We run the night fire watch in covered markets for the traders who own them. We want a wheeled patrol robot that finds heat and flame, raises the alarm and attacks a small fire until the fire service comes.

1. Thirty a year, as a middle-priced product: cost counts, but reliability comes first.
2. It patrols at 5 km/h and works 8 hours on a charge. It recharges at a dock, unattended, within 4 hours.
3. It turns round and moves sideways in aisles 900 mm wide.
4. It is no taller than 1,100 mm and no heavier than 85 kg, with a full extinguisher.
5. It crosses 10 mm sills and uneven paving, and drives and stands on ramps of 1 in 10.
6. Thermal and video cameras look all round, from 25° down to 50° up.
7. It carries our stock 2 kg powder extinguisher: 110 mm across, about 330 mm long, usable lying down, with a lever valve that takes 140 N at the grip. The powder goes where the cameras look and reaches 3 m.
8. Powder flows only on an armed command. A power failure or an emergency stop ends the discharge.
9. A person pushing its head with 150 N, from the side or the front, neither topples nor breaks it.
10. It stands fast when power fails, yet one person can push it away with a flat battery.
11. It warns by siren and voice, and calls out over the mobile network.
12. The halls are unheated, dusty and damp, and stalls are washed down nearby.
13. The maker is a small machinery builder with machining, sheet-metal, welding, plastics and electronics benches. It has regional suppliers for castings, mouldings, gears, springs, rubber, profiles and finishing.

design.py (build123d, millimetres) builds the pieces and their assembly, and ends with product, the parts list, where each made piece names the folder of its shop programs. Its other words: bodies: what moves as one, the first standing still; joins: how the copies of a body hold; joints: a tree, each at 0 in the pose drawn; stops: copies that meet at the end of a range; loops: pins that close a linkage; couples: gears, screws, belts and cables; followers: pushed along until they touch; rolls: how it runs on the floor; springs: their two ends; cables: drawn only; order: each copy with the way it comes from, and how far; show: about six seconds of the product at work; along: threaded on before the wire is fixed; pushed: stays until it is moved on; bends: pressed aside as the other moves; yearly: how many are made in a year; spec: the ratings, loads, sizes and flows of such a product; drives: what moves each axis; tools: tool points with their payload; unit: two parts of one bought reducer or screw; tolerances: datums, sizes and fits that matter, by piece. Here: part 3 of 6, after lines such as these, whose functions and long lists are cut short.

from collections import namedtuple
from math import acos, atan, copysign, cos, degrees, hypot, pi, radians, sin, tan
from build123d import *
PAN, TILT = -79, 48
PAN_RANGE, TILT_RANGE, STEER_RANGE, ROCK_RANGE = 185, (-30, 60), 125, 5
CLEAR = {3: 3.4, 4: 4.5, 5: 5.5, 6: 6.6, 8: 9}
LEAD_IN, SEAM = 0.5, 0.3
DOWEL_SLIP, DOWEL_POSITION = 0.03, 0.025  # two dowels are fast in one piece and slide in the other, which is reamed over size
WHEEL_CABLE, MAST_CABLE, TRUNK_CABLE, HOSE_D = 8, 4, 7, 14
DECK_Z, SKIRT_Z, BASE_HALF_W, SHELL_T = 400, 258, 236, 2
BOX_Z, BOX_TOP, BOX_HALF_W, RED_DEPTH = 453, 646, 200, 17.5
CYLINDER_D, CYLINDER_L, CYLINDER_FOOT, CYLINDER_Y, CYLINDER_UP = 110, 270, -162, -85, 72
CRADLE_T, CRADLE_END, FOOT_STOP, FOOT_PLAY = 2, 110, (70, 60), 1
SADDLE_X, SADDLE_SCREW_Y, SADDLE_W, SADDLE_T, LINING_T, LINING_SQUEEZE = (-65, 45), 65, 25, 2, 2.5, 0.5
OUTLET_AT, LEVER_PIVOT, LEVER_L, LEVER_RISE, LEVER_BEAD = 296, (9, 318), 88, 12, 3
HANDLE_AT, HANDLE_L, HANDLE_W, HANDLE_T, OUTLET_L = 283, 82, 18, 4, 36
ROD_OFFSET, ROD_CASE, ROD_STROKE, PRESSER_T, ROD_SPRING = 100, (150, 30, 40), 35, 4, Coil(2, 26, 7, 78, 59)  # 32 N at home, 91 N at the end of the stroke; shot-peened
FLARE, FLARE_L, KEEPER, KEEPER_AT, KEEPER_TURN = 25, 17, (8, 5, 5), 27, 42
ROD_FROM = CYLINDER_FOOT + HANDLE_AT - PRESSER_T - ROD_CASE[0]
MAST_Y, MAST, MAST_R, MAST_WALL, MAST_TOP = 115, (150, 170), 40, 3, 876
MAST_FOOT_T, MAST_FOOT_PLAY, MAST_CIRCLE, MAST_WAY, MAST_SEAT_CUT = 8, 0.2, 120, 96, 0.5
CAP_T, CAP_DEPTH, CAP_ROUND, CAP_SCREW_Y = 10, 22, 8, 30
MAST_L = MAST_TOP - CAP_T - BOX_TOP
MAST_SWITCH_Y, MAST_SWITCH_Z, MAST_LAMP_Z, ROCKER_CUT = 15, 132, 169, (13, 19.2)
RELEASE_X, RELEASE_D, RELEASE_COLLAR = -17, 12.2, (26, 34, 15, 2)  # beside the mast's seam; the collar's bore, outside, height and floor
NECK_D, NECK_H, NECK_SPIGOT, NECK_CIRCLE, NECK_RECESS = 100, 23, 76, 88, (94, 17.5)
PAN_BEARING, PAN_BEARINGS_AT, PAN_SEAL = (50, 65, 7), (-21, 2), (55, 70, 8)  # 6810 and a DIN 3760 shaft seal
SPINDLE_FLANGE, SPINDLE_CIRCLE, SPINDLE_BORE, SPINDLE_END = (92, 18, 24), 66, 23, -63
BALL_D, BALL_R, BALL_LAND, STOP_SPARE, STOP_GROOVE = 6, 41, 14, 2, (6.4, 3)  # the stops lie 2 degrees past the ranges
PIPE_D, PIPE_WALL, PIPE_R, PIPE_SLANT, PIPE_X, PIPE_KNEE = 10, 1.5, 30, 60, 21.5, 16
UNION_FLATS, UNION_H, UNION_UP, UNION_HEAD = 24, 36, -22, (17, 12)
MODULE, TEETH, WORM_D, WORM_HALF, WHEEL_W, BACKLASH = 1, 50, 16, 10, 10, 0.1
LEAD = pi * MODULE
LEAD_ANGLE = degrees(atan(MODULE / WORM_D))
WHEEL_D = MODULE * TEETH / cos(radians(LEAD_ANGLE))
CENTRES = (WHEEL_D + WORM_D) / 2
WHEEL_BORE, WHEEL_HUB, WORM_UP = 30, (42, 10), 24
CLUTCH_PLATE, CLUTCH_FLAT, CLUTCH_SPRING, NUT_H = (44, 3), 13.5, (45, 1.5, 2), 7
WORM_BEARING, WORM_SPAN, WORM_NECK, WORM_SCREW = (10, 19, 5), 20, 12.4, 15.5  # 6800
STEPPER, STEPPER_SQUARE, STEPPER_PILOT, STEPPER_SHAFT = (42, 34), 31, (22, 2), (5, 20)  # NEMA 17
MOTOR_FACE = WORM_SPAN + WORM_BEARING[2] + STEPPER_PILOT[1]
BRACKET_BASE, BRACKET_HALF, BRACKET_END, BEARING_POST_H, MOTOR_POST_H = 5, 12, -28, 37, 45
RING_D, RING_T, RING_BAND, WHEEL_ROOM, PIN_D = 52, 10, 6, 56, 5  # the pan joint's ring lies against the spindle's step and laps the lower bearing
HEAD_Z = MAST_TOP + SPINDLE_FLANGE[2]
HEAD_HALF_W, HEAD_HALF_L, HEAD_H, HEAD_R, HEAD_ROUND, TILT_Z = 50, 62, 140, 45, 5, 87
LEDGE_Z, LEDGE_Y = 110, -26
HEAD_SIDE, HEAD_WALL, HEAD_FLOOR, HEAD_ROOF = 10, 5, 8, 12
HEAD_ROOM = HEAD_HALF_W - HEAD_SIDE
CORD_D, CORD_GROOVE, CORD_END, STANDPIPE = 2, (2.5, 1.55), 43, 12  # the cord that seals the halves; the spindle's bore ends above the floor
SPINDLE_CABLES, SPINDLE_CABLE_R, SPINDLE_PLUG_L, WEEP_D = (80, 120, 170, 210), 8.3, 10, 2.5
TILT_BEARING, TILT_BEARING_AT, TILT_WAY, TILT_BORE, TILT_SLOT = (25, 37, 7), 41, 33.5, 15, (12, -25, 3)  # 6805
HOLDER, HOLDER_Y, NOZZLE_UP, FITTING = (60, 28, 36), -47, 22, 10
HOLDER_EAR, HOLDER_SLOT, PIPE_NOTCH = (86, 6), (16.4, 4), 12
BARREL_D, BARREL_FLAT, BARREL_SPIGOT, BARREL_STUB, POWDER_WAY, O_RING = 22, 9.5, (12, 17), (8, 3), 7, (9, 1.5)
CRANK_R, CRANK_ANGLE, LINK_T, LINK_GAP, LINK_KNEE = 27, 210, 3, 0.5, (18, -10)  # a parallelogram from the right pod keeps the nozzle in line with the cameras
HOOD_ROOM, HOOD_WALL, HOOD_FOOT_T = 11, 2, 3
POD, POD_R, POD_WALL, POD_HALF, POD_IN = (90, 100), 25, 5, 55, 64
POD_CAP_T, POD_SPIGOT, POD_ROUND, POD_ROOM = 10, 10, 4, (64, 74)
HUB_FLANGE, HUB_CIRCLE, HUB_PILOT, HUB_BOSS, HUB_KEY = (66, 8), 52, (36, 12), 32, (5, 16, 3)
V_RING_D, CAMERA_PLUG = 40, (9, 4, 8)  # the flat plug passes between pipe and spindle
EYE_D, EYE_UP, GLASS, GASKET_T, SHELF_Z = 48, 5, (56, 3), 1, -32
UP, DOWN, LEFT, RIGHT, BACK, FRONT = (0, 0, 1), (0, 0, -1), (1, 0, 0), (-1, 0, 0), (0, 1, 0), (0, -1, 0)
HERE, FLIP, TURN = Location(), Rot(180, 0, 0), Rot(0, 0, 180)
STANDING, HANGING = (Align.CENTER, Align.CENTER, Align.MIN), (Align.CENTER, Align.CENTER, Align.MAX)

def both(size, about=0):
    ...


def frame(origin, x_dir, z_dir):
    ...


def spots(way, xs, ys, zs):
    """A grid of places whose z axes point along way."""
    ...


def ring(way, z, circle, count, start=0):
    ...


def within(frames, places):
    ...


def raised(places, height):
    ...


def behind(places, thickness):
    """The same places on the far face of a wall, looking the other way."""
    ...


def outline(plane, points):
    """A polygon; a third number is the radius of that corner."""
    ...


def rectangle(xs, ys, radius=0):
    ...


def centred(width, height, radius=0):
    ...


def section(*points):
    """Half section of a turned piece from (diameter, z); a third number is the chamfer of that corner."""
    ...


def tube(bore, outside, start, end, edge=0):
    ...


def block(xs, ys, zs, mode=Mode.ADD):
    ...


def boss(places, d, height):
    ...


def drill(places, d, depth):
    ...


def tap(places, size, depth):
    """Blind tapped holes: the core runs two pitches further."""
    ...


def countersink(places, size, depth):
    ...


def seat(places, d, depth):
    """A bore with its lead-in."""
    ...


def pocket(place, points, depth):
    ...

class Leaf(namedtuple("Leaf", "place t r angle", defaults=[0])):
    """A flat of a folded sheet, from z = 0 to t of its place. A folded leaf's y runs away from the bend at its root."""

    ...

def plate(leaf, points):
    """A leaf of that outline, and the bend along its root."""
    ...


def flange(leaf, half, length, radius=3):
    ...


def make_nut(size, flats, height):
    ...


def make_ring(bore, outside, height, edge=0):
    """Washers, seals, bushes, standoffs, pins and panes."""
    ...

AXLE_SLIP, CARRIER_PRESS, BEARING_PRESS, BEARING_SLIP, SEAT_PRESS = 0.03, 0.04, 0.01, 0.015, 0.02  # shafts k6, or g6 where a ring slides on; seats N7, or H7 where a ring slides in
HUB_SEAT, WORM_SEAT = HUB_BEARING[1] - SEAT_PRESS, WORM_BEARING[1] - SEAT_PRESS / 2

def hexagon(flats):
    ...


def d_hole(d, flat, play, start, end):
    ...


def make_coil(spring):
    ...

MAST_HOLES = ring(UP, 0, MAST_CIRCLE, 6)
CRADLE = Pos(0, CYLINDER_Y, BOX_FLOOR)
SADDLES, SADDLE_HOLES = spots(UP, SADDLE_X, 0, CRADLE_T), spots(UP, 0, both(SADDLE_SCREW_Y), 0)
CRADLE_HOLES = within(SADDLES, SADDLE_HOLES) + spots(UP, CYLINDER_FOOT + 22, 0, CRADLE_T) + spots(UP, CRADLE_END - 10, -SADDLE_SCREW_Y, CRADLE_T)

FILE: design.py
# ================================================================ extinguisher
# Pressing plate and anvil squeeze lever and handle as a hand does. The safety pin is out in service, so the cylinder is strapped down, and its handle lies between
# two shoulder screws on the anvil, under their heads: it can neither roll nor slide against the pressing plate.
# The rod pulls only while it has current. Without it, the spring round the rod runs the ball screw back, and the valve's own spring shuts the valve.
# To change it: take off the red covers, undo the hose coupling, both straps and the knurled keeper, turn the lever up and draw the cylinder out through the left door.
CYLINDER = CRADLE * frame((CYLINDER_FOOT, 0, CRADLE_T + CYLINDER_UP), DOWN, LEFT)
LEVER = CYLINDER * Pos(0, *LEVER_PIVOT) * Rot(-LEVER_RISE, 0, 0)
PRESSER_X = ROD_FROM + ROD_CASE[0] + PRESSER_T + ROD_SPRING.fitted_length
ROD = CRADLE * Pos(ROD_FROM, -ROD_OFFSET, CRADLE_T + CYLINDER_UP)
ROD_HOLES = spots(FRONT, (15, ROD_CASE[0] - 25), -ROD_CASE[1] / 2, both(12))
PRESSER = ROD * frame((PRESSER_X - ROD_FROM, 0, 0), BACK, LEFT)
PRESSER_HOLES = spots(UP, 0, both(5), PRESSER_T)
ANVIL_PLACE, ANVIL_HOLES = frame((ROD_CASE[0], 0, 0), BACK, LEFT), spots(UP, both(10), both(15), 0)
REST_HOLE, KEEPER_HOLE = spots(UP, KEEPER_AT, both((HANDLE_W + KEEPER[0]) / 2 + 0.2, 0.2), PRESSER_T)
OUTLET = spots(BACK, 0, OUTLET_L, OUTLET_AT)


def make_cradle():
    base = Leaf(HERE, CRADLE_T, 2)
    near, side, height = CYLINDER_FOOT - FOOT_PLAY + base.r, -ROD_OFFSET - ROD_CASE[1] / 2 + base.r, CYLINDER_UP + 22
    half, ear = FOOT_STOP[0] / 2, SADDLE_SCREW_Y + 10
    ears = [corner for x in reversed(SADDLE_X) for corner in ((x + 15, half, 3), (x + 15, ear, 5), (x - 15, ear, 5), (x - 15, half, 3))]
    with BuildPart() as cradle:
        plate(base, [(near, -half), (near + 30, -half), (ROD_FROM - 40, side), (CRADLE_END + 10, side), (CRADLE_END + 10, -45, 5), (SADDLE_X[1] + 35, half, 5), *ears, (near, half)])
        flange(base.fold(((ROD_FROM + CRADLE_END) / 2, side), -90, 90), (CRADLE_END - ROD_FROM) / 2, height)
        flange(base.fold((near, 0), 180, 90), half, FOOT_STOP[1])
        drill(CRADLE_HOLES, CLEAR[6], CRADLE_T)
        drill(raised(within(CRADLE.inverse() * ROD, ROD_HOLES), CRADLE_T), CLEAR[4], CRADLE_T)
    return cradle.part


def make_cylinder_strap():
    """Saddle, band and over-centre toggle of a vehicle bracket."""
    inside = CYLINDER_D / 2 + LINING_T - LINING_SQUEEZE
    with BuildPart() as strap:
        with BuildSketch(Plane.YZ):
            Rectangle(2 * SADDLE_SCREW_Y + 18, SADDLE_T, align=(Align.CENTER, Align.MIN))
            with GridLocations(68, 1, 2, 1):
                Rectangle(SADDLE_T, CYLINDER_UP / 2, align=(Align.CENTER, Align.MIN))
            with Locations((0, CYLINDER_UP)):
                Circle(inside + 1.2)
                with PolarLocations(inside + 2, 1, 70):
                    RectangleRounded(12, 44, 3)
                Circle(inside, mode=Mode.SUBTRACT)
        extrude(amount=SADDLE_W / 2, both=True)
        drill(raised(SADDLE_HOLES, SADDLE_T), CLEAR[6], SADDLE_T)
    return strap.part


def make_strap_lining():
    bore = CYLINDER_D - 2 * LINING_SQUEEZE
    return make_ring(bore, bore + 2 * LINING_T, SADDLE_W, LEAD_IN)


def make_cylinder():
    r, valve_to = CYLINDER_D / 2, LEVER_PIVOT[1] - 8
    with BuildPart() as cylinder:
        revolve(outline(Plane.XZ, [(0, 0), (r, 0, 10), (r, CYLINDER_L, 38), (15, CYLINDER_L), (15, CYLINDER_L + 12), (0, CYLINDER_L + 12)]), Axis.Z)
        block(both(13), both(13), (CYLINDER_L + 12, valve_to))
        block(both(HANDLE_W / 2), (-HANDLE_L, 0), (HANDLE_AT, HANDLE_AT + HANDLE_T))
        boss(spots(BACK, 0, 0, OUTLET_AT), FITTING, OUTLET_L)
        for way in (1, -1):
            block((way * 9.2, way * 13), (2, 16), (valve_to - 2, LEVER_PIVOT[1] + 6))
        boss(spots(LEFT, -13, *LEVER_PIVOT), 4, 26)
    return cylinder.part


def make_valve_lever():
    with BuildPart() as lever:
        block(both(9), (-LEVER_L, 0), both(1.5))
        boss(spots(LEFT, -9, 0, 0), 10, 18)
        boss(spots(LEFT, -9, -LEVER_L, 0), 2 * LEVER_BEAD, 18)
        drill(spots(LEFT, 9, 0, 0), 4.1, 18)
    return lever.part


def make_push_rod_case():
    with BuildPart() as case:
        extrude(outline(Plane.YZ, centred(*ROD_CASE[1:], 3)), ROD_CASE[0])
        drill(spots(LEFT, ROD_CASE[0], 0, 0), 18.2, 50 + ROD_STROKE)
        drill(ROD_HOLES + within(ANVIL_PLACE, ANVIL_HOLES), 4, 8)
    return case.part


def make_push_rod():
    with BuildPart() as rod:
        boss([FLIP], 18, PRESSER_X - ROD_FROM - ROD_CASE[0] + 50)
        drill(raised(PRESSER_HOLES, -PRESSER_T), 4, 10)
    return rod.part


def make_rod_spring():
    return make_coil(ROD_SPRING)


def make_pressing_plate():
    face = Leaf(HERE, PRESSER_T, PRESSER_T)
    with BuildPart() as presser:
        plate(face, [(-14, -18, 4), (34, -18, 4), (34, 18), (-14, 18)])
        flange(face.fold((10, 18), 90, FLARE), 24, FLARE_L)
        drill(PRESSER_HOLES, CLEAR[4], PRESSER_T)
    return presser.part


def make_anvil():
    face = Leaf(HERE, PRESSER_T, PRESSER_T)
    with BuildPart() as anvil:
        plate(face, [(-18, -23, 4), (40, -23, 4), (40, 26), (18, 26), (18, 23), (-18, 23, 4)])
        flange(face.fold((29, 26), 90, -FLARE), 11, FLARE_L)
        drill(spots(UP, 0, 0, PRESSER_T), 19, PRESSER_T)
        drill(raised(ANVIL_HOLES, PRESSER_T), CLEAR[4], PRESSER_T)
        drill([REST_HOLE, KEEPER_HOLE], KEEPER[2], PRESSER_T)
    return anvil.part


def make_shoulder_screw(shoulder, length, size, thread, head, height):
    with BuildPart() as screw:
        revolve(section((0, -thread), (size, -thread, 0.1 * size), (size, 0), (shoulder, 0), (shoulder, length), (head, length), (head, length + height, LEAD_IN), (0, length + height)), Axis.Z)
        pocket(Pos(0, 0, length + height), hexagon(shoulder / 2), height / 2)
    return screw.part


FERRULE_D, HOSE_END_L, HOSE_THREAD = 15.5, 24, 8


def make_hose_coupling():  # swivel nut M10 x 1
    with BuildPart() as coupling:
        add(Pos(0, 0, -HOSE_THREAD) * make_nut(FITTING, 14, HOSE_THREAD + 2))
        revolve(tube(7, FERRULE_D, 0, HOSE_END_L, LEAD_IN), Axis.Z)
    return coupling.part


# ================================================================ mast and pan joint
MAST_PLACE, CAP = Pos(0, MAST_Y, BOX_TOP), Pos(0, MAST_Y, MAST_TOP)
MAST_SEAT, MAST_ROOM, MAST_FOOT = ([MAST[0] - 2 * wall, MAST[1] - 2 * wall, MAST_R - wall] for wall in (MAST_WALL - MAST_SEAT_CUT, MAST_WALL - MAST_SEAT_CUT + 0.1, MAST_WALL + MAST_FOOT_PLAY / 2))
MAST_SEAT_DEPTH = CAP_DEPTH - CAP_T + 1
MAST_FRONT = Leaf(frame((0, -MAST[1] / 2, 0), RIGHT, BACK), MAST_WALL, MAST_R - MAST_WALL)
CAP_HOLES = [p for way in (LEFT, RIGHT) for p in spots(way, way[0] * MAST_ROOM[0] / 2, both(CAP_SCREW_Y), -(CAP_T + CAP_DEPTH) / 2)]
MAST_WALL_HOLES = raised(within(MAST_PLACE.inverse() * CAP, CAP_HOLES), (MAST[0] - MAST_ROOM[0]) / 2)
MAST_SWITCH, MAST_LAMP = spots(RIGHT, -MAST[0] / 2, MAST_SWITCH_Y, (MAST_SWITCH_Z, MAST_LAMP_Z))
MAST_RELEASE = spots(BACK, RELEASE_X, MAST[1] / 2, MAST_SWITCH_Z)
NECK_HOLES = ring(DOWN, 0, NECK_CIRCLE, 4, 45)
NECK_GRIP, BLIND = 17, 9
SPINDLE_HOLES = ring(DOWN, SPINDLE_FLANGE[1], SPINDLE_CIRCLE, 6, -60)[:3]  # all in the left head half, so that the right one comes off as a cover

# Pan stop: a ball runs between a long groove in the spindle's flange and a short one in the neck, whose lengths add up to more than a turn
BALL_RUN = PAN_RANGE + STOP_SPARE - 180 + BALL_LAND / 2
NECK_GROOVE, FLANGE_GROOVE = both(BALL_RUN, 90), both(180 - BALL_LAND / 2, 90)
NECK_DRAIN = spots(BACK, 0, NECK_D / 2, NECK_RECESS[1] - STOP_GROOVE[1] / 2)
PAN_DRIVE = frame((0, 0, -CAP_DEPTH), BACK, DOWN)
BRACKET_HOLES, BRACKET_PINS = spots(UP, (-6, 9), -CENTRES - 16, 0), spots(UP, (-15, 16.5), -CENTRES - 14, 0)
READER_HOLES = spots(UP, both(9), 42, 0)
READER_T, SHALLOW = 8, 6
WHEEL_SEAT = WHEEL_BORE - 0.04
PAN_WHEEL_Z = -CAP_DEPTH - WORM_UP
CLUTCH_RELIEF = (27.7, 2.5)  # of the M30 x 1.5 thread
PAN_RELIEF = (CLUTCH_RELIEF[0], PAN_WHEEL_Z - WHEEL_W / 2, PAN_WHEEL_Z - WHEEL_W / 2 + CLUTCH_RELIEF[1])
PAN_FLAT_TO = PAN_WHEEL_Z + WHEEL_HUB[1] + CLUTCH_PLATE[1] + 1


def mast_blank():
    """Rolled round four corners; the seam at the rear is welded with the wall clamped round the foot, and ground flush"""
    front, side = [size - 2 * MAST_R for size in MAST]
    with BuildPart() as blank:
        plate(MAST_FRONT, rectangle(both(front / 2), (0, MAST_L)))
        for way in (1, -1):
            wall = MAST_FRONT.fold((way * front / 2, MAST_L / 2), 90 - 90 * way, 90)
            plate(wall, rectangle(both(MAST_L / 2), (0, side)))
            plate(wall.fold((0, side), 90, 90), rectangle(both(MAST_L / 2), (0, (front - SEAM) / 2)))
        pocket(MAST_SWITCH, centred(*ROCKER_CUT, 1.5), MAST_WALL)
        drill([MAST_LAMP], 8, MAST_WALL)
        drill(MAST_RELEASE, RELEASE_D, MAST_WALL)
    return blank.part


def make_mast_tube():
    with BuildPart() as mast:
        add(mast_blank())
        pocket(Pos(0, 0, MAST_L), centred(*MAST_SEAT), MAST_SEAT_DEPTH)
        drill(MAST_WALL_HOLES, CLEAR[4], MAST_WALL)
    return mast.part


def make_mast_foot():
    with BuildPart() as foot:
        extrude(outline(Plane.XY, centred(*MAST_FOOT)), MAST_FOOT_T)
        drill(spots(UP, 0, 0, MAST_FOOT_T), MAST_WAY, MAST_FOOT_T)
        drill(raised(MAST_HOLES, MAST_FOOT_T), CLEAR[6], MAST_FOOT_T)
    return foot.part


def make_mast_cap():
    with BuildPart() as cap:
        extrude(outline(Plane.XY, centred(*MAST, MAST_R)), -CAP_T)
        fillet(cap.faces().sort_by(Axis.Z)[-1].edges(), CAP_ROUND)
        extrude(outline(Plane.XY.offset(-CAP_T), centred(*MAST_ROOM)), CAP_T - CAP_DEPTH)
        seat([HERE], NECK_SPIGOT, CAP_DEPTH)
        drill(raised(NECK_HOLES, CAP_DEPTH), CLEAR[4], CAP_DEPTH)
        drill(raised(NECK_HOLES, CAP_DEPTH), 8, CAP_DEPTH - NECK_GRIP)
        tap(CAP_HOLES + within(PAN_DRIVE, BRACKET_HOLES), 4, BLIND)
        drill(within(PAN_DRIVE, BRACKET_PINS), PIN_D, PIN_D + 0.5)
        tap(within(PAN_DRIVE, READER_HOLES), 3, SHALLOW)
    return cap.part


def make_rocker_switch():
    with BuildPart() as switch:
        block(both(9.5), both(6.35), (-11, 0))
        fillet(switch.edges().filter_by(Axis.Z), 1.5)
        block(both(3.9), both(2.4), (-17, -11))
        block(both(10.5), both(7.5), (0, 2))
        extrude(outline(Plane.XZ, [(-8.3, 2), (8.3, 2), (8.3, 5), (-8.3, 3)]), 5, both=True)
    return switch.part


def make_release_collar():  # stands above the button: a thumb reaches it, a leaning back does not
    bore, outside, height, floor = RELEASE_COLLAR
    with BuildPart() as collar:
        revolve(section((RELEASE_D, 0), (outside, 0), (outside, height, 1), (bore, height, 1), (bore, floor), (RELEASE_D, floor)), Axis.Z)
    return collar.part


def make_mast_lamp():
    with BuildPart() as lamp:
        revolve(section((0, -14), (5.5, -14), (5.5, -1), (6.5, -1), (6.5, -9), (7.9, -9), (8.7, -MAST_WALL - 0.1), (7.9, -MAST_WALL - 0.1), (7.9, 0), (10, 0), (10, 3, 1.5), (0, 3)), Axis.Z)
    return lamp.part


def arc_groove(place, r, angles, width, depth):
    """A groove round the z axis of place, with round ends; angles are those of the ends' centres."""
    plane = Plane(place)
    with BuildSketch(plane) as groove:
        with BuildLine():
            path = CenterArc((0, 0), r, angles[0], angles[1] - angles[0])
        SlotArc(path, width)
    extrude(groove.sketch, depth, dir=-plane.z_dir, mode=Mode.SUBTRACT)


def make_neck():  # its seats press the thin outer rings only lightly
    spigot, bore, (lower, upper) = NECK_SPIGOT - 0.05, PAN_BEARING[1] - SEAT_PRESS / 2, PAN_BEARINGS_AT
    seal_from = NECK_RECESS[1] - PAN_SEAL[2]
    with BuildPart() as neck:
        revolve(section((bore, -CAP_DEPTH, LEAD_IN), (spigot, -CAP_DEPTH, LEAD_IN), (spigot, 0), (NECK_D, 0), (NECK_D, NECK_H, 1), (NECK_RECESS[0], NECK_H, LEAD_IN), NECK_RECESS,
                        (PAN_SEAL[1], NECK_RECESS[1], LEAD_IN), (PAN_SEAL[1], seal_from), (bore, seal_from, LEAD_IN), (bore, upper), (bore - 4, upper), (bore - 4, lower + PAN_BEARING[2]),
                        (bore, lower + PAN_BEARING[2])), Axis.Z)
        arc_groove(Pos(0, 0, NECK_RECESS[1]), BALL_R, NECK_GROOVE, *STOP_GROOVE)
        drill(NECK_DRAIN, WEEP_D, NECK_D / 2 - BALL_R)  # drains the recess to the rear
        tap(NECK_HOLES, 4, BLIND)
    return neck.part


def make_pan_spindle():
    flange_d, under, top = SPINDLE_FLANGE
    fit, shoulder, step = PAN_BEARING[0] + BEARING_PRESS, PAN_BEARINGS_AT[1] + PAN_BEARING[2], PAN_BEARINGS_AT[0]
    pilot, (relief_d, relief_from, relief_to) = WHEEL_BORE - 0.1, PAN_RELIEF
    with BuildPart() as spindle:
        revolve(section((SPINDLE_BORE, SPINDLE_END, LEAD_IN), (WHEEL_BORE, SPINDLE_END, 1), (WHEEL_BORE, relief_from), (relief_d, relief_from), (relief_d, relief_to), (WHEEL_SEAT, relief_to),
                        (WHEEL_SEAT, step), (fit, step, LEAD_IN), (fit, shoulder), (PAN_SEAL[0], shoulder, LEAD_IN), (PAN_SEAL[0], under), (flange_d, under, LEAD_IN), (flange_d, top, LEAD_IN),
                        (pilot, top), (pilot, top + STANDPIPE, LEAD_IN), (SPINDLE_BORE, top + STANDPIPE, LEAD_IN)), Axis.Z)
        block((CLUTCH_FLAT, WHEEL_BORE), both(WHEEL_BORE), (SPINDLE_END, PAN_FLAT_TO), Mode.SUBTRACT)
        arc_groove(Pos(0, 0, under + STOP_GROOVE[1]), BALL_R, FLANGE_GROOVE, *STOP_GROOVE)
        countersink(SPINDLE_HOLES, 4, top - under)
    return spindle.part


def make_spindle_grommet():  # slit; it shuts the spindle's bore and carries the weight of the cables
    with BuildPart() as grommet:
        revolve(tube(PIPE_D - 0.4, SPINDLE_BORE + 1.4, -SPINDLE_PLUG_L, 0), Axis.Z)
        drill([Rot(0, 0, angle) * Pos(SPINDLE_CABLE_R, 0) for angle in SPINDLE_CABLES], MAST_CABLE, SPINDLE_PLUG_L)
    return grommet.part


def make_stop_ball():
    with BuildPart() as ball:
        Sphere(BALL_D / 2)
    return ball.part


def make_spindle_nut():  # KM 6
    outside = 45
    with BuildPart() as nut:
        revolve(tube(WHEEL_BORE, outside, 0, NUT_H), Axis.Z)
        with PolarLocations(outside / 2, 4):
            Box(4, 5, NUT_H, align=STANDING, mode=Mode.SUBTRACT)
    return nut.part


def make_encoder_ring():
    with BuildPart() as encoder:
        revolve(section((WHEEL_BORE, 0), (RING_D, 0), (RING_D, RING_BAND), (WHEEL_HUB[0], RING_BAND), (WHEEL_HUB[0], RING_T), (WHEEL_BORE, RING_T)), Axis.Z)
    return encoder.part


def make_encoder_reader():
    with BuildPart() as reader:
        block(both(13), (RING_D / 2 + 0.8, 46), (0, READER_T))
        drill(raised(READER_HOLES, READER_T), CLEAR[3], READER_T)
    return reader.part


# ================================================================ worm drive
WORM_AXIS = frame((0, -CENTRES, WORM_UP), BACK, LEFT)
FLANGE_T = MOTOR_FACE - WORM_SPAN - 1
STEPPER_HOLES = spots(DOWN, both(STEPPER_SQUARE / 2), both(STEPPER_SQUARE / 2), 0)
WORM_SET = spots(LEFT, WORM_NECK / 2, 0, WORM_SCREW)
THREAD_DEPTH, THREAD_ROOT, WORM_WAY = 2.25 * MODULE, 0.7, 15
BRACKET_PIN_HOLE = PIN_D + DOWEL_SLIP
MOTOR_POST = rectangle((MOTOR_FACE - FLANGE_T, MOTOR_FACE), both(STEPPER[0] / 2, -CENTRES))
BEARING_POST = rectangle((BRACKET_END, -WORM_SPAN), both(BRACKET_HALF, -CENTRES))
BRACKET_OUTLINE = [BEARING_POST[0], (-14, MOTOR_POST[0][1], 6), MOTOR_POST[1], MOTOR_POST[2], (BRACKET_END, MOTOR_POST[2][1])]


def worm_blank():
    tip, journal, end = WORM_D + 2 * MODULE, WORM_BEARING[0] + BEARING_PRESS, WORM_SPAN + WORM_BEARING[2]
    with BuildPart() as blank:
        revolve(section((0, -end), (journal, -end, LEAD_IN), (journal, -WORM_SPAN), (WORM_NECK, -WORM_SPAN), (WORM_NECK, -WORM_HALF, 0.5), (tip, -WORM_HALF), (tip, WORM_HALF), (WORM_NECK, WORM_HALF, 0.5),
                        (WORM_NECK, WORM_SPAN), (journal, WORM_SPAN), (journal, end, LEAD_IN), (STEPPER_SHAFT[0], end, LEAD_IN), (STEPPER_SHAFT[0], 5), (0, 5)), Axis.Z)
    return blank.part


def make_worm():
    tip = WORM_D + 2 * MODULE
    root, mouth = tip / 2 - THREAD_DEPTH, THREAD_ROOT / 2 + (THREAD_DEPTH + 0.2) * tan(radians(20))
    groove = outline(Plane.XZ, [(root, -THREAD_ROOT / 2), (tip / 2 + 0.2, -mouth), (tip / 2 + 0.2, mouth), (root, THREAD_ROOT / 2)]).face()
    turn = Solid.sweep(groove, Wire(Edge.make_helix(LEAD, LEAD, WORM_D / 2)), is_frenet=True)
    with BuildPart() as worm:
        add(worm_blank())
        for k in range(-4, 4):
            add(Pos(0, 0, k * LEAD) * turn, mode=Mode.SUBTRACT, clean=False)
        drill(WORM_SET, 3, WORM_NECK / 2)
    return worm.part


def wheel_teeth(plane):
    base, root, tip = WHEEL_D / 2 * cos(radians(20)), WHEEL_D / 2 - 1.25 * MODULE, WHEEL_D / 2 + MODULE
    involute = lambda r: tan(acos(base / r)) - acos(base / r)
    half = lambda r: pi / 2 / TEETH - BACKLASH / WHEEL_D + involute(WHEEL_D / 2) - involute(r)
    point = lambda k, way, r: (r * cos(2 * pi * k / TEETH + way * half(r)), r * sin(2 * pi * k / TEETH + way * half(r)))
    with BuildSketch(plane) as teeth:
        with BuildLine():
            for k in range(TEETH):
                ThreePointArc(*[point(k, -1, r) for r in (root, WHEEL_D / 2, tip)])
                Line(point(k, -1, tip), point(k, 1, tip))
                ThreePointArc(*[point(k, 1, r) for r in (tip, WHEEL_D / 2, root)])
                Line(point(k, 1, root), point(k + 1, -1, root))
        make_face()
    return teeth.sketch.face()


def wheel_blank(rim_d):
    (hub_d, hub_l), half = WHEEL_HUB, WHEEL_W / 2
    with BuildPart() as blank:
        revolve(section((WHEEL_BORE, -hub_l, LEAD_IN), (hub_d, -hub_l), (hub_d, -half), (rim_d, -half), (rim_d, half), (WHEEL_BORE, half, LEAD_IN)), Axis.Z)
    return blank.part


def make_worm_wheel():  # a helical wheel without a throat
    twist = degrees(WHEEL_W * tan(radians(LEAD_ANGLE)) / (WHEEL_D / 2))
    with BuildPart() as wheel:
        add(Solid.extrude_linear_with_rotation(wheel_teeth(Plane(Pos(0, 0, -WHEEL_W / 2) * Rot(0, 0, -twist / 2))), (0, 0, 0), (0, 0, WHEEL_W), twist))
        drill(spots(UP, 0, 0, WHEEL_W / 2), WHEEL_HUB[0], WHEEL_W)
        add(wheel_blank(WHEEL_HUB[0] + 2))
    return wheel.part


def make_clutch_plate():
    with BuildPart() as disc:
        boss([HERE], *CLUTCH_PLATE)
        d_hole(WHEEL_BORE, CLUTCH_FLAT, 0.1, 0, CLUTCH_PLATE[1])
    return disc.part


def make_clutch_spring():
    """As set: half of its cone is pressed out."""
    (outside, t, height), bore = CLUTCH_SPRING, WHEEL_BORE + 0.5
    with BuildPart() as spring:
        revolve(section((bore, height - t), (outside - 3, 0), (outside, 0), (outside, t), (bore + 3, height), (bore, height)), Axis.Z)
    return spring.part


def make_worm_bracket():
    with BuildPart() as bracket:
        extrude(outline(Plane.XY, BRACKET_OUTLINE), BRACKET_BASE)
        extrude(outline(Plane.XY, BEARING_POST), BEARING_POST_H)
        extrude(outline(Plane.XY, MOTOR_POST), MOTOR_POST_H)
        drill([FLIP], WHEEL_ROOM, MOTOR_POST_H)
        drill(raised(WORM_AXIS, MOTOR_FACE), WORM_SEAT, MOTOR_FACE + WORM_SPAN + WORM_BEARING[2])
        drill(raised(WORM_AXIS, MOTOR_FACE), WORM_WAY, MOTOR_FACE - BRACKET_END)
        seat(raised(WORM_AXIS, MOTOR_FACE), STEPPER_PILOT[0] + 0.05, STEPPER_PILOT[1] + 0.2)
        drill(within(raised(WORM_AXIS, MOTOR_FACE - FLANGE_T), STEPPER_HOLES), CLEAR[3], FLANGE_T)
        drill(raised(BRACKET_HOLES, BRACKET_BASE), CLEAR[4], BRACKET_BASE)
        drill(raised(BRACKET_PINS, BRACKET_BASE), BRACKET_PIN_HOLE, BRACKET_BASE)  # two dowels fix the centre distance
    return bracket.part


def make_stepper_case():
    with BuildPart() as case:
        with BuildSketch() as body:
            Rectangle(STEPPER[0], STEPPER[0])
            chamfer(body.vertices(), 3)
        extrude(amount=STEPPER[1])
        revolve(tube(15, STEPPER_PILOT[0], -STEPPER_PILOT[1], 0), Axis.Z)
        drill([FLIP], STEPPER_SHAFT[0] + 0.1, STEPPER[1] - 2)
        drill(spots(DOWN, 0, 0, 8), 22.4, STEPPER[1] - 16)
        drill(STEPPER_HOLES, 3, 5)
    return case.part


def make_stepper_rotor():
    d, length = STEPPER_SHAFT
    with BuildPart() as rotor:
        revolve(section((0, -length), (d, -length), (d, 8.2), (22, 8.2), (22, STEPPER[1] - 8.2), (d, STEPPER[1] - 8.2), (d, STEPPER[1] - 3), (0, STEPPER[1] - 3)), Axis.Z)
        block((d / 2 - 0.5, d), both(d), (-length, -4), Mode.SUBTRACT)
    return rotor.part


# ================================================================ head
PANNED = CAP * Rot(0, 0, PAN)
HEAD = Pos(0, MAST_Y, HEAD_Z) * Rot(0, 0, PAN)
TILTED = HEAD * Pos(0, 0, TILT_Z) * Rot(-TILT, 0, 0)
TILT_DRIVE = frame((HEAD_ROOM, 0, TILT_Z), DOWN, RIGHT)
TILT_READER = frame((-HEAD_ROOM, 0, TILT_Z), FRONT, LEFT)
HEAD_SCREWS = spots(RIGHT, 0, both(HEAD_HALF_L - 11), 11) + spots(RIGHT, 0, 0, HEAD_H - HEAD_ROOF / 2 - 1.5)
HEAD_DOWELS = spots(RIGHT, 0, -38, HEAD_FLOOR / 2) + spots(RIGHT, 0, 14, HEAD_H - HEAD_ROOF / 2 - 1.5)
HEAD_GRIP, DOWEL_D, DOWEL_DEPTH = 42, 4, 7
DOWEL_HOLES = {1: DOWEL_D, -1: DOWEL_D + DOWEL_SLIP}
TILT_SEAT = TILT_BEARING[1]  # H7: the thin bearings are pressed on the shaft only, and lie between the halves' shoulders
HEAD_FOOT_HOLES = raised(SPINDLE_HOLES, SPINDLE_FLANGE[1])
TILT_STOP, TILT_GROOVE = frame((HEAD_HALF_W, 0, TILT_Z), BACK, LEFT), [90 + CRANK_ANGLE - limit for limit in (TILT_RANGE[1] + STOP_SPARE, TILT_RANGE[0] - STOP_SPARE)]
HOLDER_PLACE = Pos(0, HOLDER_Y, LEDGE_Z)
HOLDER_HOLES = spots(UP, both(HOLDER_EAR[0] / 2 - 7), 8, 0)
HOLDER_PORT, FITTING_THREAD = spots(DOWN, PIPE_X, 0, 0), 9
HOLDER_RECESS, SQUEEZED = ((-4, PIPE_X + PIPE_NOTCH / 2 + 4), both(PIPE_NOTCH / 2 + 4)), 0.8 * GASKET_T
HOOD_HOLE = spots(UP, 7 - HOLDER_EAR[0] / 2, -8, HOLDER_EAR[1])
HEAD_DRAIN = spots(DOWN, 3 - HEAD_ROOM, 36, 0)
BARREL_AXIS = frame((0, 0, NOZZLE_UP), FRONT, RIGHT)  # z toward the crank, x along the nozzle
BARREL_GROOVE = (18, 4.3)  # where the holder's dowel keeps the barrel in against the powder's pressure, and how wide
HOLDER_DOWEL = spots(FRONT, -BARREL_GROOVE[0], -HOLDER[1] / 2, NOZZLE_UP - BARREL_D / 2)
ROOM_L, ROOM_ROOF, ROOM_LEDGE, ROOM_CORNER = HEAD_HALF_L - HEAD_WALL, HEAD_H - HEAD_ROOF, LEDGE_Z - HEAD_FLOOR, 17
HEAD_OUTLINE = [(-HEAD_HALF_L, 0, 10), (HEAD_HALF_L, 0, 10), (HEAD_HALF_L, HEAD_H, HEAD_R), (LEDGE_Y, HEAD_H, 14), (LEDGE_Y, LEDGE_Z, 7), (-HEAD_HALF_L, LEDGE_Z, 6)]
HEAD_HOLLOW = [(-ROOM_L, HEAD_FLOOR + ROOM_CORNER, 7), (ROOM_CORNER - ROOM_L, HEAD_FLOOR, 7), (ROOM_L - ROOM_CORNER, HEAD_FLOOR, 7), (ROOM_L, HEAD_FLOOR + ROOM_CORNER, 7),
               (ROOM_L, ROOM_ROOF, HEAD_R - HEAD_ROOF), (LEDGE_Y + HEAD_WALL, ROOM_ROOF, 9), (LEDGE_Y + HEAD_WALL, ROOM_LEDGE, 8), (-ROOM_L, ROOM_LEDGE, 7)]


def cord_path(x=0):
    """Along the middle of the head's wall, from the spindle's flange over the roof and back."""
    wall = offset(outline(Plane.YZ.offset(x), HEAD_OUTLINE), -HEAD_WALL / 2, mode=Mode.PRIVATE).edges().sort_by(Axis.Z)
    return Wire([*wall[1:], *[Edge.make_line(end.center(), (x, copysign(CORD_END, end.Y), end.Z)) for end in wall[0].vertices()]])


def make_head_cord():
    path = cord_path(CORD_D / 2 - CORD_GROOVE[1])
    with BuildPart() as cord:
        with BuildSketch(Plane(path @ 0, z_dir=path % 0)):
            Circle(CORD_D / 2)
        sweep(path=path)
    return cord.part


def head_half(side):
    """side 1 is the robot's left half."""
    wall, inward = side * HEAD_ROOM, (RIGHT, LEFT)[side < 0]
    ours = lambda holes: [p for p in holes if p.position.X * side > 0]
    body = extrude(outline(Plane.YZ, HEAD_OUTLINE), HEAD_HALF_W, dir=(side, 0, 0))
    fillet(body.faces().sort_by(Axis.X)[-1 if side > 0 else 0].edges(), HEAD_ROUND)
    extrude(outline(Plane.YZ, HEAD_HOLLOW), HEAD_ROOM, dir=(side, 0, 0), mode=Mode.SUBTRACT)
    seat(spots(inward, wall, 0, TILT_Z), TILT_SEAT, TILT_BEARING_AT + TILT_BEARING[2] - HEAD_ROOM)
    drill(spots(inward, wall, 0, TILT_Z), TILT_WAY, HEAD_SIDE)
    block(both(WHEEL_BORE / 2), both(WHEEL_BORE / 2), (0, HEAD_FLOOR), Mode.SUBTRACT)
    drill(ours(HEAD_FOOT_HOLES + within(HOLDER_PLACE, HOLDER_HOLES)), 4, HEAD_FLOOR)
    drill(HEAD_DOWELS if side > 0 else behind(HEAD_DOWELS, 0), DOWEL_HOLES[side], DOWEL_DEPTH)


def make_left_head_half():
    with BuildPart() as half:
        head_half(1)
        block((0, PIPE_X + PIPE_NOTCH / 2), both(PIPE_NOTCH / 2, HOLDER_Y), (ROOM_LEDGE - 8, LEDGE_Z), Mode.SUBTRACT)
        tap(HEAD_SCREWS, 4, BLIND + 1)
        tap(within(TILT_DRIVE, BRACKET_HOLES), 4, SHALLOW)
        drill(within(TILT_DRIVE, BRACKET_PINS), PIN_D, PIN_D + 0.5)
        arc_groove(TILT_STOP, CRANK_R, TILT_GROOVE, PIN_D + 1, STOP_GROOVE[1])  # the left hub's dowel runs in it: the tilt stop
    return half.part


def make_right_head_half():
    path = cord_path()
    with BuildPart() as half:
        head_half(-1)
        sweep(outline(Plane(path @ 0, x_dir=UP, z_dir=path % 0), centred(CORD_GROOVE[0], 2 * CORD_GROOVE[1])), path, mode=Mode.SUBTRACT)
        drill(spots(LEFT, 0, both(CORD_END), HEAD_WALL / 2), *CORD_GROOVE)
        drill(HEAD_DRAIN, WEEP_D, HEAD_FLOOR)  # lets condensate out beside the neck
        drill(raised(HEAD_SCREWS, HEAD_HALF_W), CLEAR[4], HEAD_HALF_W)
        drill(raised(HEAD_SCREWS, HEAD_HALF_W), 8, HEAD_HALF_W - HEAD_GRIP)
        tap(within(TILT_READER, READER_HOLES), 3, SHALLOW)
    return half.part


def make_nozzle_holder():
    length, width, height = HOLDER
    crank_side = raised(BARREL_AXIS, length / 2)
    with BuildPart() as holder:
        body = extrude(outline(Plane.XY, centred(length, width, 6)), height)
        fillet(body.faces().sort_by(Axis.Z)[-1].edges(), 3)
        extrude(outline(Plane.XY, centred(HOLDER_EAR[0], width, 6)), HOLDER_EAR[1])
        block(both(HOLDER_SLOT[0] / 2), both(width), (HOLDER_SLOT[1], height), Mode.SUBTRACT)
        seat(crank_side, BARREL_D, length / 2)
        seat(raised(BARREL_AXIS, -HOLDER_SLOT[0] / 2), BARREL_SPIGOT[0], BARREL_SPIGOT[1] + 0.5 - HOLDER_SLOT[0] / 2)
        drill([BARREL_AXIS], POWDER_WAY, PIPE_X + POWDER_WAY / 2)
        drill(HOLDER_PORT, FITTING, FITTING_THREAD)
        drill(HOLDER_PORT, FITTING - 1, FITTING_THREAD + 2)
        drill(HOLDER_PORT, POWDER_WAY - 0.5, NOZZLE_UP)
        drill(HOLDER_DOWEL, 4, width)
        drill(raised(HOLDER_HOLES, HOLDER_EAR[1]), CLEAR[4], HOLDER_EAR[1])
        drill(HOOD_HOLE, 4, HOLDER_EAR[1])
        pocket(Pos(0, 0, SQUEEZED), rectangle(*HOLDER_RECESS, 4), SQUEEZED)
    return holder.part


def make_holder_gasket():  # shuts the pipe's notch
    with BuildPart() as gasket:
        extrude(outline(Plane.XY, rectangle(*[(a + 1, b - 1) for a, b in HOLDER_RECESS], 3)), GASKET_T)
        drill(HOLDER_PORT, PIPE_D, GASKET_T)
    return gasket.part


NOZZLE_L, NOZZLE_D, NOZZLE_FLATS, NOZZLE_SHANK, NOZZLE_TIP = 14, 16, (14, 3), 7, (12, 8)
NOZZLE_PORT = spots(LEFT, BARREL_FLAT, 0, 0)
LINK_FROM, CRANK_FROM = HEAD_HALF_W + 2 * LINK_GAP, HEAD_HALF_W + 3 * LINK_GAP + LINK_T
BARREL_END = CRANK_FROM + LINK_T - 0.2
O_RING_GROOVE = (9.5, -BARREL_SPIGOT[1] + 3, -BARREL_SPIGOT[1] + 5)
LINK_L, LINK_SLOPE = hypot(HOLDER_Y, LEDGE_Z + NOZZLE_UP - TILT_Z), degrees(atan((LEDGE_Z + NOZZLE_UP - TILT_Z) / -HOLDER_Y))
CRANK_PIN = Rot(0, 0, 90 + CRANK_ANGLE) * Pos(CRANK_R, 0)
HOOD_PLACE = frame((-HEAD_HALF_W, 0, TILT_Z), FRONT, RIGHT) * Rot(0, 0, LINK_SLOPE)  # x from the tilt axis to the barrel
HOOD_OUTLINE = [(-5, -43), (22, -43, 30), (82, -33.5, 30), (97, -18.5, 7), (70.5, 9, 9), (-5, 39)]  # clears crank and link over the whole tilt


def make_nozzle_barrel():  # turns in the holder like a cock's plug; the powder comes in through its spigot
    body, spigot, stub, shoulder = BARREL_D - 0.05, BARREL_SPIGOT[0] - 0.05, BARREL_STUB[0], 0.2 - HOLDER_SLOT[0] / 2
    (root, ring_from, ring_to), (neck_from, neck_to), neck = O_RING_GROOVE, both(BARREL_GROOVE[1] / 2, BARREL_GROOVE[0]), BARREL_D - 4.4
    with BuildPart() as barrel:
        revolve(section((POWDER_WAY, -BARREL_SPIGOT[1]), (spigot, -BARREL_SPIGOT[1], LEAD_IN), (spigot, ring_from), (root, ring_from), (root, ring_to), (spigot, ring_to), (spigot, shoulder),
                        (body, shoulder, LEAD_IN), (body, neck_from), (neck, neck_from), (neck, neck_to), (body, neck_to), (body, HOLDER[0] / 2, LEAD_IN), (stub, HOLDER[0] / 2),
                        (stub, BARREL_END, 0.3), (0, BARREL_END), (0, POWDER_WAY / 2), (POWDER_WAY, POWDER_WAY / 2)), Axis.Z)
        block((BARREL_FLAT, BARREL_D), both(BARREL_D), (shoulder, HOLDER_SLOT[0] / 2), Mode.SUBTRACT)
        block((BARREL_STUB[1], stub), both(stub), (CRANK_FROM, BARREL_END), Mode.SUBTRACT)
        drill(NOZZLE_PORT, FITTING, NOZZLE_SHANK + 1)
        drill(NOZZLE_PORT, FITTING - 1, BARREL_FLAT + 1.5)
        tap(spots(UP, 0, 0, BARREL_END), 3, BLIND)
    return barrel.part


def make_o_ring():
    with BuildPart() as seal:
        Torus(sum(O_RING) / 2, O_RING[1] / 2)
    return seal.part


def make_nozzle_crank():
    with BuildPart() as crank:
        with BuildSketch():
            Circle(8)
            with Locations(Rot(0, 0, 90 + CRANK_ANGLE)):
                SlotCenterPoint((CRANK_R / 2, 0), (CRANK_R, 0), 12)
        extrude(amount=LINK_T)
        d_hole(*BARREL_STUB, 0.05, 0, LINK_T)
        drill(raised(CRANK_PIN, LINK_T), PIN_D + 0.1, LINK_T)
    return crank.part


def make_nozzle_link():  # bent round the hub's seal
    with BuildPart() as link:
        with BuildSketch():
            for eye in (0, LINK_L):
                SlotCenterPoint(((eye + LINK_KNEE[0]) / 2, LINK_KNEE[1] / 2), (eye, 0), 8)
            with Locations((0, 0), (LINK_L, 0)):
                Circle(5.5)
        extrude(amount=LINK_T)
        drill(spots(UP, 0, 0, LINK_T), PIN_D + 0.1, LINK_T)
        drill(spots(UP, LINK_L, 0, LINK_T), 4, LINK_T)
    return link.part


def make_link_hood():  # keeps fingers from crank and link; it slides on over them once the pod is in place
    room = outline(Plane(HOOD_PLACE), HOOD_OUTLINE)
    skin, head = offset(room, HOOD_WALL), offset(outline(Plane.YZ, HEAD_OUTLINE), LINK_GAP)
    foot_z, depth = LEDGE_Z + HOLDER_EAR[1], HOOD_ROOM + HOOD_WALL
    with BuildPart() as hood:
        extrude(skin, HOOD_WALL, dir=LEFT)
        extrude(head, HEAD_HALF_W, dir=RIGHT, mode=Mode.SUBTRACT)
        extrude(skin, depth, dir=RIGHT)
        extrude(room, HOOD_ROOM, dir=RIGHT, mode=Mode.SUBTRACT)
        for centre, r, top in ((0, HUB_FLANGE[0] / 2 + 1, depth), (LINK_L, BARREL_STUB[0] / 2 + 1, 0)):
            pocket(HOOD_PLACE * Pos(0, 0, top), rectangle((-r, centre), both(r)), top + HOOD_WALL)
            drill([HOOD_PLACE * Pos(centre, 0, top)], 2 * r, top + HOOD_WALL)
        pocket(HOOD_PLACE * Pos(0, 0, depth), rectangle((-LINK_L, 0), both(LINK_L)), depth)
        block((-HEAD_HALF_W, -HOLDER[0] / 2 - 0.1), (HOLDER_Y - HOLDER[1] / 2, HOLDER_Y), (foot_z, foot_z + HOOD_FOOT_T))
        drill(raised(within(HOLDER_PLACE, HOOD_HOLE), HOOD_FOOT_T), CLEAR[4], HOOD_FOOT_T)
    return hood.part


def make_nozzle():  # M10 x 1
    (tip_d, tip_from), (flats, flats_from) = NOZZLE_TIP, NOZZLE_FLATS
    with BuildPart() as nozzle:
        revolve(section((6, -NOZZLE_SHANK), (FITTING, -NOZZLE_SHANK, LEAD_IN), (FITTING, -2), (8.5, -2), (8.5, 0), (NOZZLE_D, 0), (NOZZLE_D, tip_from, LEAD_IN), NOZZLE_TIP,
                        (tip_d, NOZZLE_L, LEAD_IN), (9, NOZZLE_L), (6, NOZZLE_L - 5)), Axis.Z)
        for way in (1, -1):
            block((way * flats / 2, way * NOZZLE_D), both(NOZZLE_D), (flats_from, tip_from), Mode.SUBTRACT)
    return nozzle.part


def make_nozzle_cap():  # keeps water and dirt out of the line; the powder blows it off
    grip, outside, skirt = NOZZLE_TIP[0] - 0.4, NOZZLE_TIP[0] + 2.5, NOZZLE_TIP[1] + 0.5
    with BuildPart() as cap:
        revolve(section((grip, skirt, 0.3), (outside, skirt), (outside, NOZZLE_L + 1.5, 1), (0, NOZZLE_L + 1.5), (0, NOZZLE_L), (grip, NOZZLE_L)), Axis.Z)
    return cap.part


# The powder rises through a rigid pipe that turns with the head, on a rotary union under the mast, so that no hose is twisted
PIPE_OFFSET, PIPE_WAY = hypot(PIPE_X, HOLDER_Y), degrees(atan(HOLDER_Y / PIPE_X))
PIPE_RUN = (PIPE_OFFSET - 2 * PIPE_R * (1 - cos(radians(PIPE_SLANT)))) / sin(radians(PIPE_SLANT))
UNION_TOP = UNION_H + 1 + UNION_HEAD[1]
PIPE_FROM, PIPE_TO, PIPE_THREAD = BOX_TOP + UNION_UP + UNION_TOP - HOSE_THREAD - HEAD_Z, LEDGE_Z + HOSE_THREAD, 15
PIPE_ENDS = spots(DOWN, 0, 0, PIPE_FROM) + spots(UP, PIPE_X, HOLDER_Y, PIPE_TO)
UNION_PORTS = [FLIP, spots(UP, 0, 0, UNION_TOP)[0]]


def make_powder_pipe():  # both ends M10 x 1
    with BuildPart() as pipe:
        with BuildLine(Plane.XZ.rotated((0, 0, PIPE_WAY))) as path:
            Line((0, PIPE_FROM), (0, PIPE_KNEE))
            out = JernArc((0, PIPE_KNEE), (0, 1), PIPE_R, -PIPE_SLANT)
            run = Line(out @ 1, out @ 1 + out % 1 * PIPE_RUN)
            back = JernArc(run @ 1, run % 1, PIPE_R, PIPE_SLANT)
            Line(back @ 1, (PIPE_OFFSET, PIPE_TO))
        with BuildSketch(Plane.XY.offset(PIPE_FROM)):
            Circle(PIPE_D / 2)
            Circle(PIPE_D / 2 - PIPE_WALL, mode=Mode.SUBTRACT)
        sweep(path=path.wire())
    return pipe.part


def make_union_body():
    with BuildPart() as body:
        extrude(outline(Plane.XY, hexagon(UNION_FLATS)), UNION_H)
        revolve(section((UNION_FLATS - 1, 0), (UNION_FLATS + 5, 0), (UNION_FLATS + 5, 6)), Axis.Z, mode=Mode.SUBTRACT)
        revolve(section((0, 0), (FITTING, 0), (FITTING, FITTING_THREAD), (POWDER_WAY, FITTING_THREAD), (POWDER_WAY, 12), (14, 12), (14, 22), (20, 22), (20, 30), (14, 30), (14, UNION_H), (0, UNION_H)),
                Axis.Z, mode=Mode.SUBTRACT)
    return body.part


def make_union_rotor():
    with BuildPart() as rotor:
        revolve(section((POWDER_WAY, 12.1), (13.95, 12.1), (13.95, 22.05), (19.9, 22.05), (19.9, 30), (13.95, 30), (13.95, UNION_H + 1), (POWDER_WAY, UNION_H + 1)), Axis.Z)
        add(Pos(0, 0, UNION_H + 1) * make_nut(POWDER_WAY, *UNION_HEAD))
        drill(UNION_PORTS[1:], FITTING, FITTING_THREAD)
    return rotor.part


def make_hose_end():  # M10 x 1
    with BuildPart() as end:
        revolve(section((7, -HOSE_THREAD), (FITTING, -HOSE_THREAD), (FITTING, 7), (FERRULE_D, 7, LEAD_IN), (FERRULE_D, HOSE_END_L, LEAD_IN), (7, HOSE_END_L)), Axis.Z)
        add(make_nut(FITTING, 13, 6))
    return end.part

TILT_WHEEL_AT, TILT_RING_AT, HUB_SCREW_AT = HEAD_ROOM - WORM_UP, 1 - HEAD_ROOM, -HUB_FLANGE[1] / 2
TILT_END, TILT_COLLAR = POD_IN + HUB_PILOT[1], (36, TILT_RING_AT + RING_T, TILT_WHEEL_AT - WHEEL_W / 2 - CLUTCH_PLATE[1])
TILT_RELIEF = (CLUTCH_RELIEF[0], TILT_WHEEL_AT + WHEEL_HUB[1] - CLUTCH_RELIEF[1], TILT_WHEEL_AT + WHEEL_HUB[1])
HUB_FLAT, HUB_FLATS_AT = TILT_BEARING[0] / 2 - 1, both(POD_IN + HUB_SCREW_AT)
KEY_FLOOR = TILT_BEARING[0] / 2 - HUB_KEY[2]
KEYWAYS = spots(RIGHT, -TILT_BEARING[0] / 2, 0, both(POD_IN + 1))


def key_outline(place):
    """DIN 6885 form A; a small size, for the shaft is hollow."""
    with BuildSketch(Plane(place)) as key:
        SlotOverall(HUB_KEY[1], HUB_KEY[0], rotation=90)
    return key.sketch


def make_tilt_shaft():
    fit, slip, seat_to = TILT_BEARING[0] + BEARING_PRESS, TILT_BEARING[0] - 0.02, TILT_BEARING_AT + TILT_BEARING[2]
    end = lambda way: [(28, way * (HEAD_ROOM - 1)), (28, way * TILT_BEARING_AT), (fit, way * TILT_BEARING_AT), (fit, way * seat_to), (slip, way * (seat_to + 1)),
                       (slip, way * TILT_END, LEAD_IN), (TILT_BORE, way * TILT_END, LEAD_IN)]
    (collar_d, collar_from, collar_to), (relief_d, relief_from, relief_to) = TILT_COLLAR, TILT_RELIEF
    with BuildPart() as shaft:
        revolve(section(*reversed(end(-1)), (WHEEL_SEAT, TILT_RING_AT, LEAD_IN), (WHEEL_SEAT, collar_from), (collar_d, collar_from), (collar_d, collar_to), (WHEEL_SEAT, collar_to), (WHEEL_SEAT, relief_from),
                        (relief_d, relief_from), (relief_d, relief_to), (WHEEL_BORE, relief_to), (WHEEL_BORE, HEAD_ROOM - 1, LEAD_IN), *end(1)), Axis.Z)
        block((CLUTCH_FLAT, WHEEL_BORE), both(WHEEL_BORE), (collar_to, TILT_BEARING_AT), Mode.SUBTRACT)
        for z in HUB_FLATS_AT:
            block((HUB_FLAT, WHEEL_BORE), both(WHEEL_BORE), both(3, z), Mode.SUBTRACT)
        for keyway in KEYWAYS:
            extrude(key_outline(keyway), HUB_KEY[2], dir=LEFT, mode=Mode.SUBTRACT)
        extrude(outline(Plane.YZ, rectangle(both(TILT_SLOT[0] / 2), TILT_SLOT[1:], 5)), WHEEL_BORE, mode=Mode.SUBTRACT)
    return shaft.part


def make_hub_key():
    with BuildPart() as key:
        extrude(key_outline(HERE), HUB_KEY[0])
    return key.part


HUB_PLACE = frame((-POD[0] / 2, 0, 0), DOWN, LEFT)
HUB_HOLES = [Rot(0, 0, angle) * spots(DOWN, HUB_CIRCLE / 2, 0, -HUB_FLANGE[1])[0] for middle in (90, 270) for angle in both(25, middle)]
HUB_SET, HUB_SET_CLEAR = spots(LEFT, HUB_FLANGE[0] / 2, 0, HUB_SCREW_AT), 11
HUB_PIN = Rot(0, 0, 180 + CRANK_ANGLE) * spots(DOWN, CRANK_R, 0, -HUB_FLANGE[1])[0]  # the tilt stop on the left, the link's pin on the right
HUB_FROM = TILT_BEARING_AT + TILT_BEARING[2] - POD_IN
POD_SCREW_Y = POD_HALF - POD_SPIGOT / 2
POD_HOLES = [p for y in both(POD_SCREW_Y) for p in spots(LEFT, POD[0] / 2, y, 0) + spots(DOWN, 0, y, -POD[1] / 2)]  # none faces the head: both caps come off with the pod in place
SHADE_HOLES = spots(UP, 0, both(POD_SCREW_Y), POD[1] / 2)
POD_CAPS = [frame((0, -POD_HALF, 0), LEFT, FRONT), frame((0, POD_HALF, 0), RIGHT, BACK)]
POD_SPIGOT_SIZE = [size - 2 * POD_WALL - 0.3 for size in POD] + [POD_R - POD_WALL - 0.15]
POD_CAP_HOLES = raised(within(POD_CAPS[0].inverse(), POD_HOLES[:2] + SHADE_HOLES[:1] + within(TURN, POD_HOLES[2])), -POD_WALL - 0.15)
POD_CAP_WALL = (POD_SPIGOT_SIZE[0] - POD_ROOM[0]) / 2
EYE = spots(DOWN, 0, EYE_UP, 0)
EYE_DEPTH = GLASS[1] + 2 * 0.8 * GASKET_T
EYE_HOLES = spots(DOWN, both(25), (-18, 27), 0)
CAMERA_LEAF = Leaf(FLIP * TURN, SHELL_T, 2)
SHELF = CAMERA_LEAF.fold((0, SHELF_Z + CAMERA_LEAF.r), -90, 90)
SHELF_HOLES = SHELF.under(0, (35, 65))


def make_pod_tube():
    with BuildPart() as pod:
        extrude(outline(Plane.XZ, centred(*POD, POD_R)), POD_HALF, both=True)
        extrude(outline(Plane.XZ, centred(*[size - 2 * POD_WALL for size in POD], POD_R - POD_WALL)), POD_HALF, both=True, mode=Mode.SUBTRACT)
        seat([HUB_PLACE * FLIP], HUB_PILOT[0], POD_WALL)
        drill(raised(within(HUB_PLACE, HUB_HOLES), -HUB_FLANGE[1]), 4, POD_WALL + 1)
        drill(POD_HOLES + SHADE_HOLES, CLEAR[4], POD_WALL)
    return pod.part


def make_pod_hub():  # its boss stops on the bearing's inner ring
    (pilot_d, pilot_l), (flange_d, flange_t) = HUB_PILOT, HUB_FLANGE
    with BuildPart() as hub:
        revolve(section((TILT_BEARING[0], HUB_FROM, LEAD_IN), (28, HUB_FROM), (28, HUB_FROM + 1), (HUB_BOSS, HUB_FROM + 1, LEAD_IN), (HUB_BOSS, -flange_t), (flange_d, -flange_t, LEAD_IN),
                        (flange_d, 0), (pilot_d - 0.05, 0), (pilot_d - 0.05, pilot_l, LEAD_IN), (TILT_BEARING[0], pilot_l, LEAD_IN)), Axis.Z)
        block((-KEY_FLOOR - HUB_KEY[0] - 0.3, 0), both(HUB_KEY[0] / 2), (HUB_FROM, pilot_l), Mode.SUBTRACT)
        countersink(HUB_HOLES, 4, flange_t)
        drill([HUB_PIN], PIN_D, flange_t)
        drill(HUB_SET, 4, flange_d / 2)
        drill(HUB_SET, CLEAR[4], HUB_SET_CLEAR)
    return hub.part


def make_tilt_seal():  # a V-ring on the hub's boss; its lip presses on the head's side
    back, lip = -HUB_FLANGE[1], HEAD_HALF_W - POD_IN - 0.3
    with BuildPart() as seal:
        revolve(section((HUB_BOSS - 0.4, back), (V_RING_D - 2, back), (V_RING_D, back - 3), (HUB_BOSS + 3, back - 3), (V_RING_D, lip + 1), (V_RING_D, lip), (V_RING_D - 2, lip), (HUB_BOSS - 0.4, back - 3.5)), Axis.Z)
    return seal.part
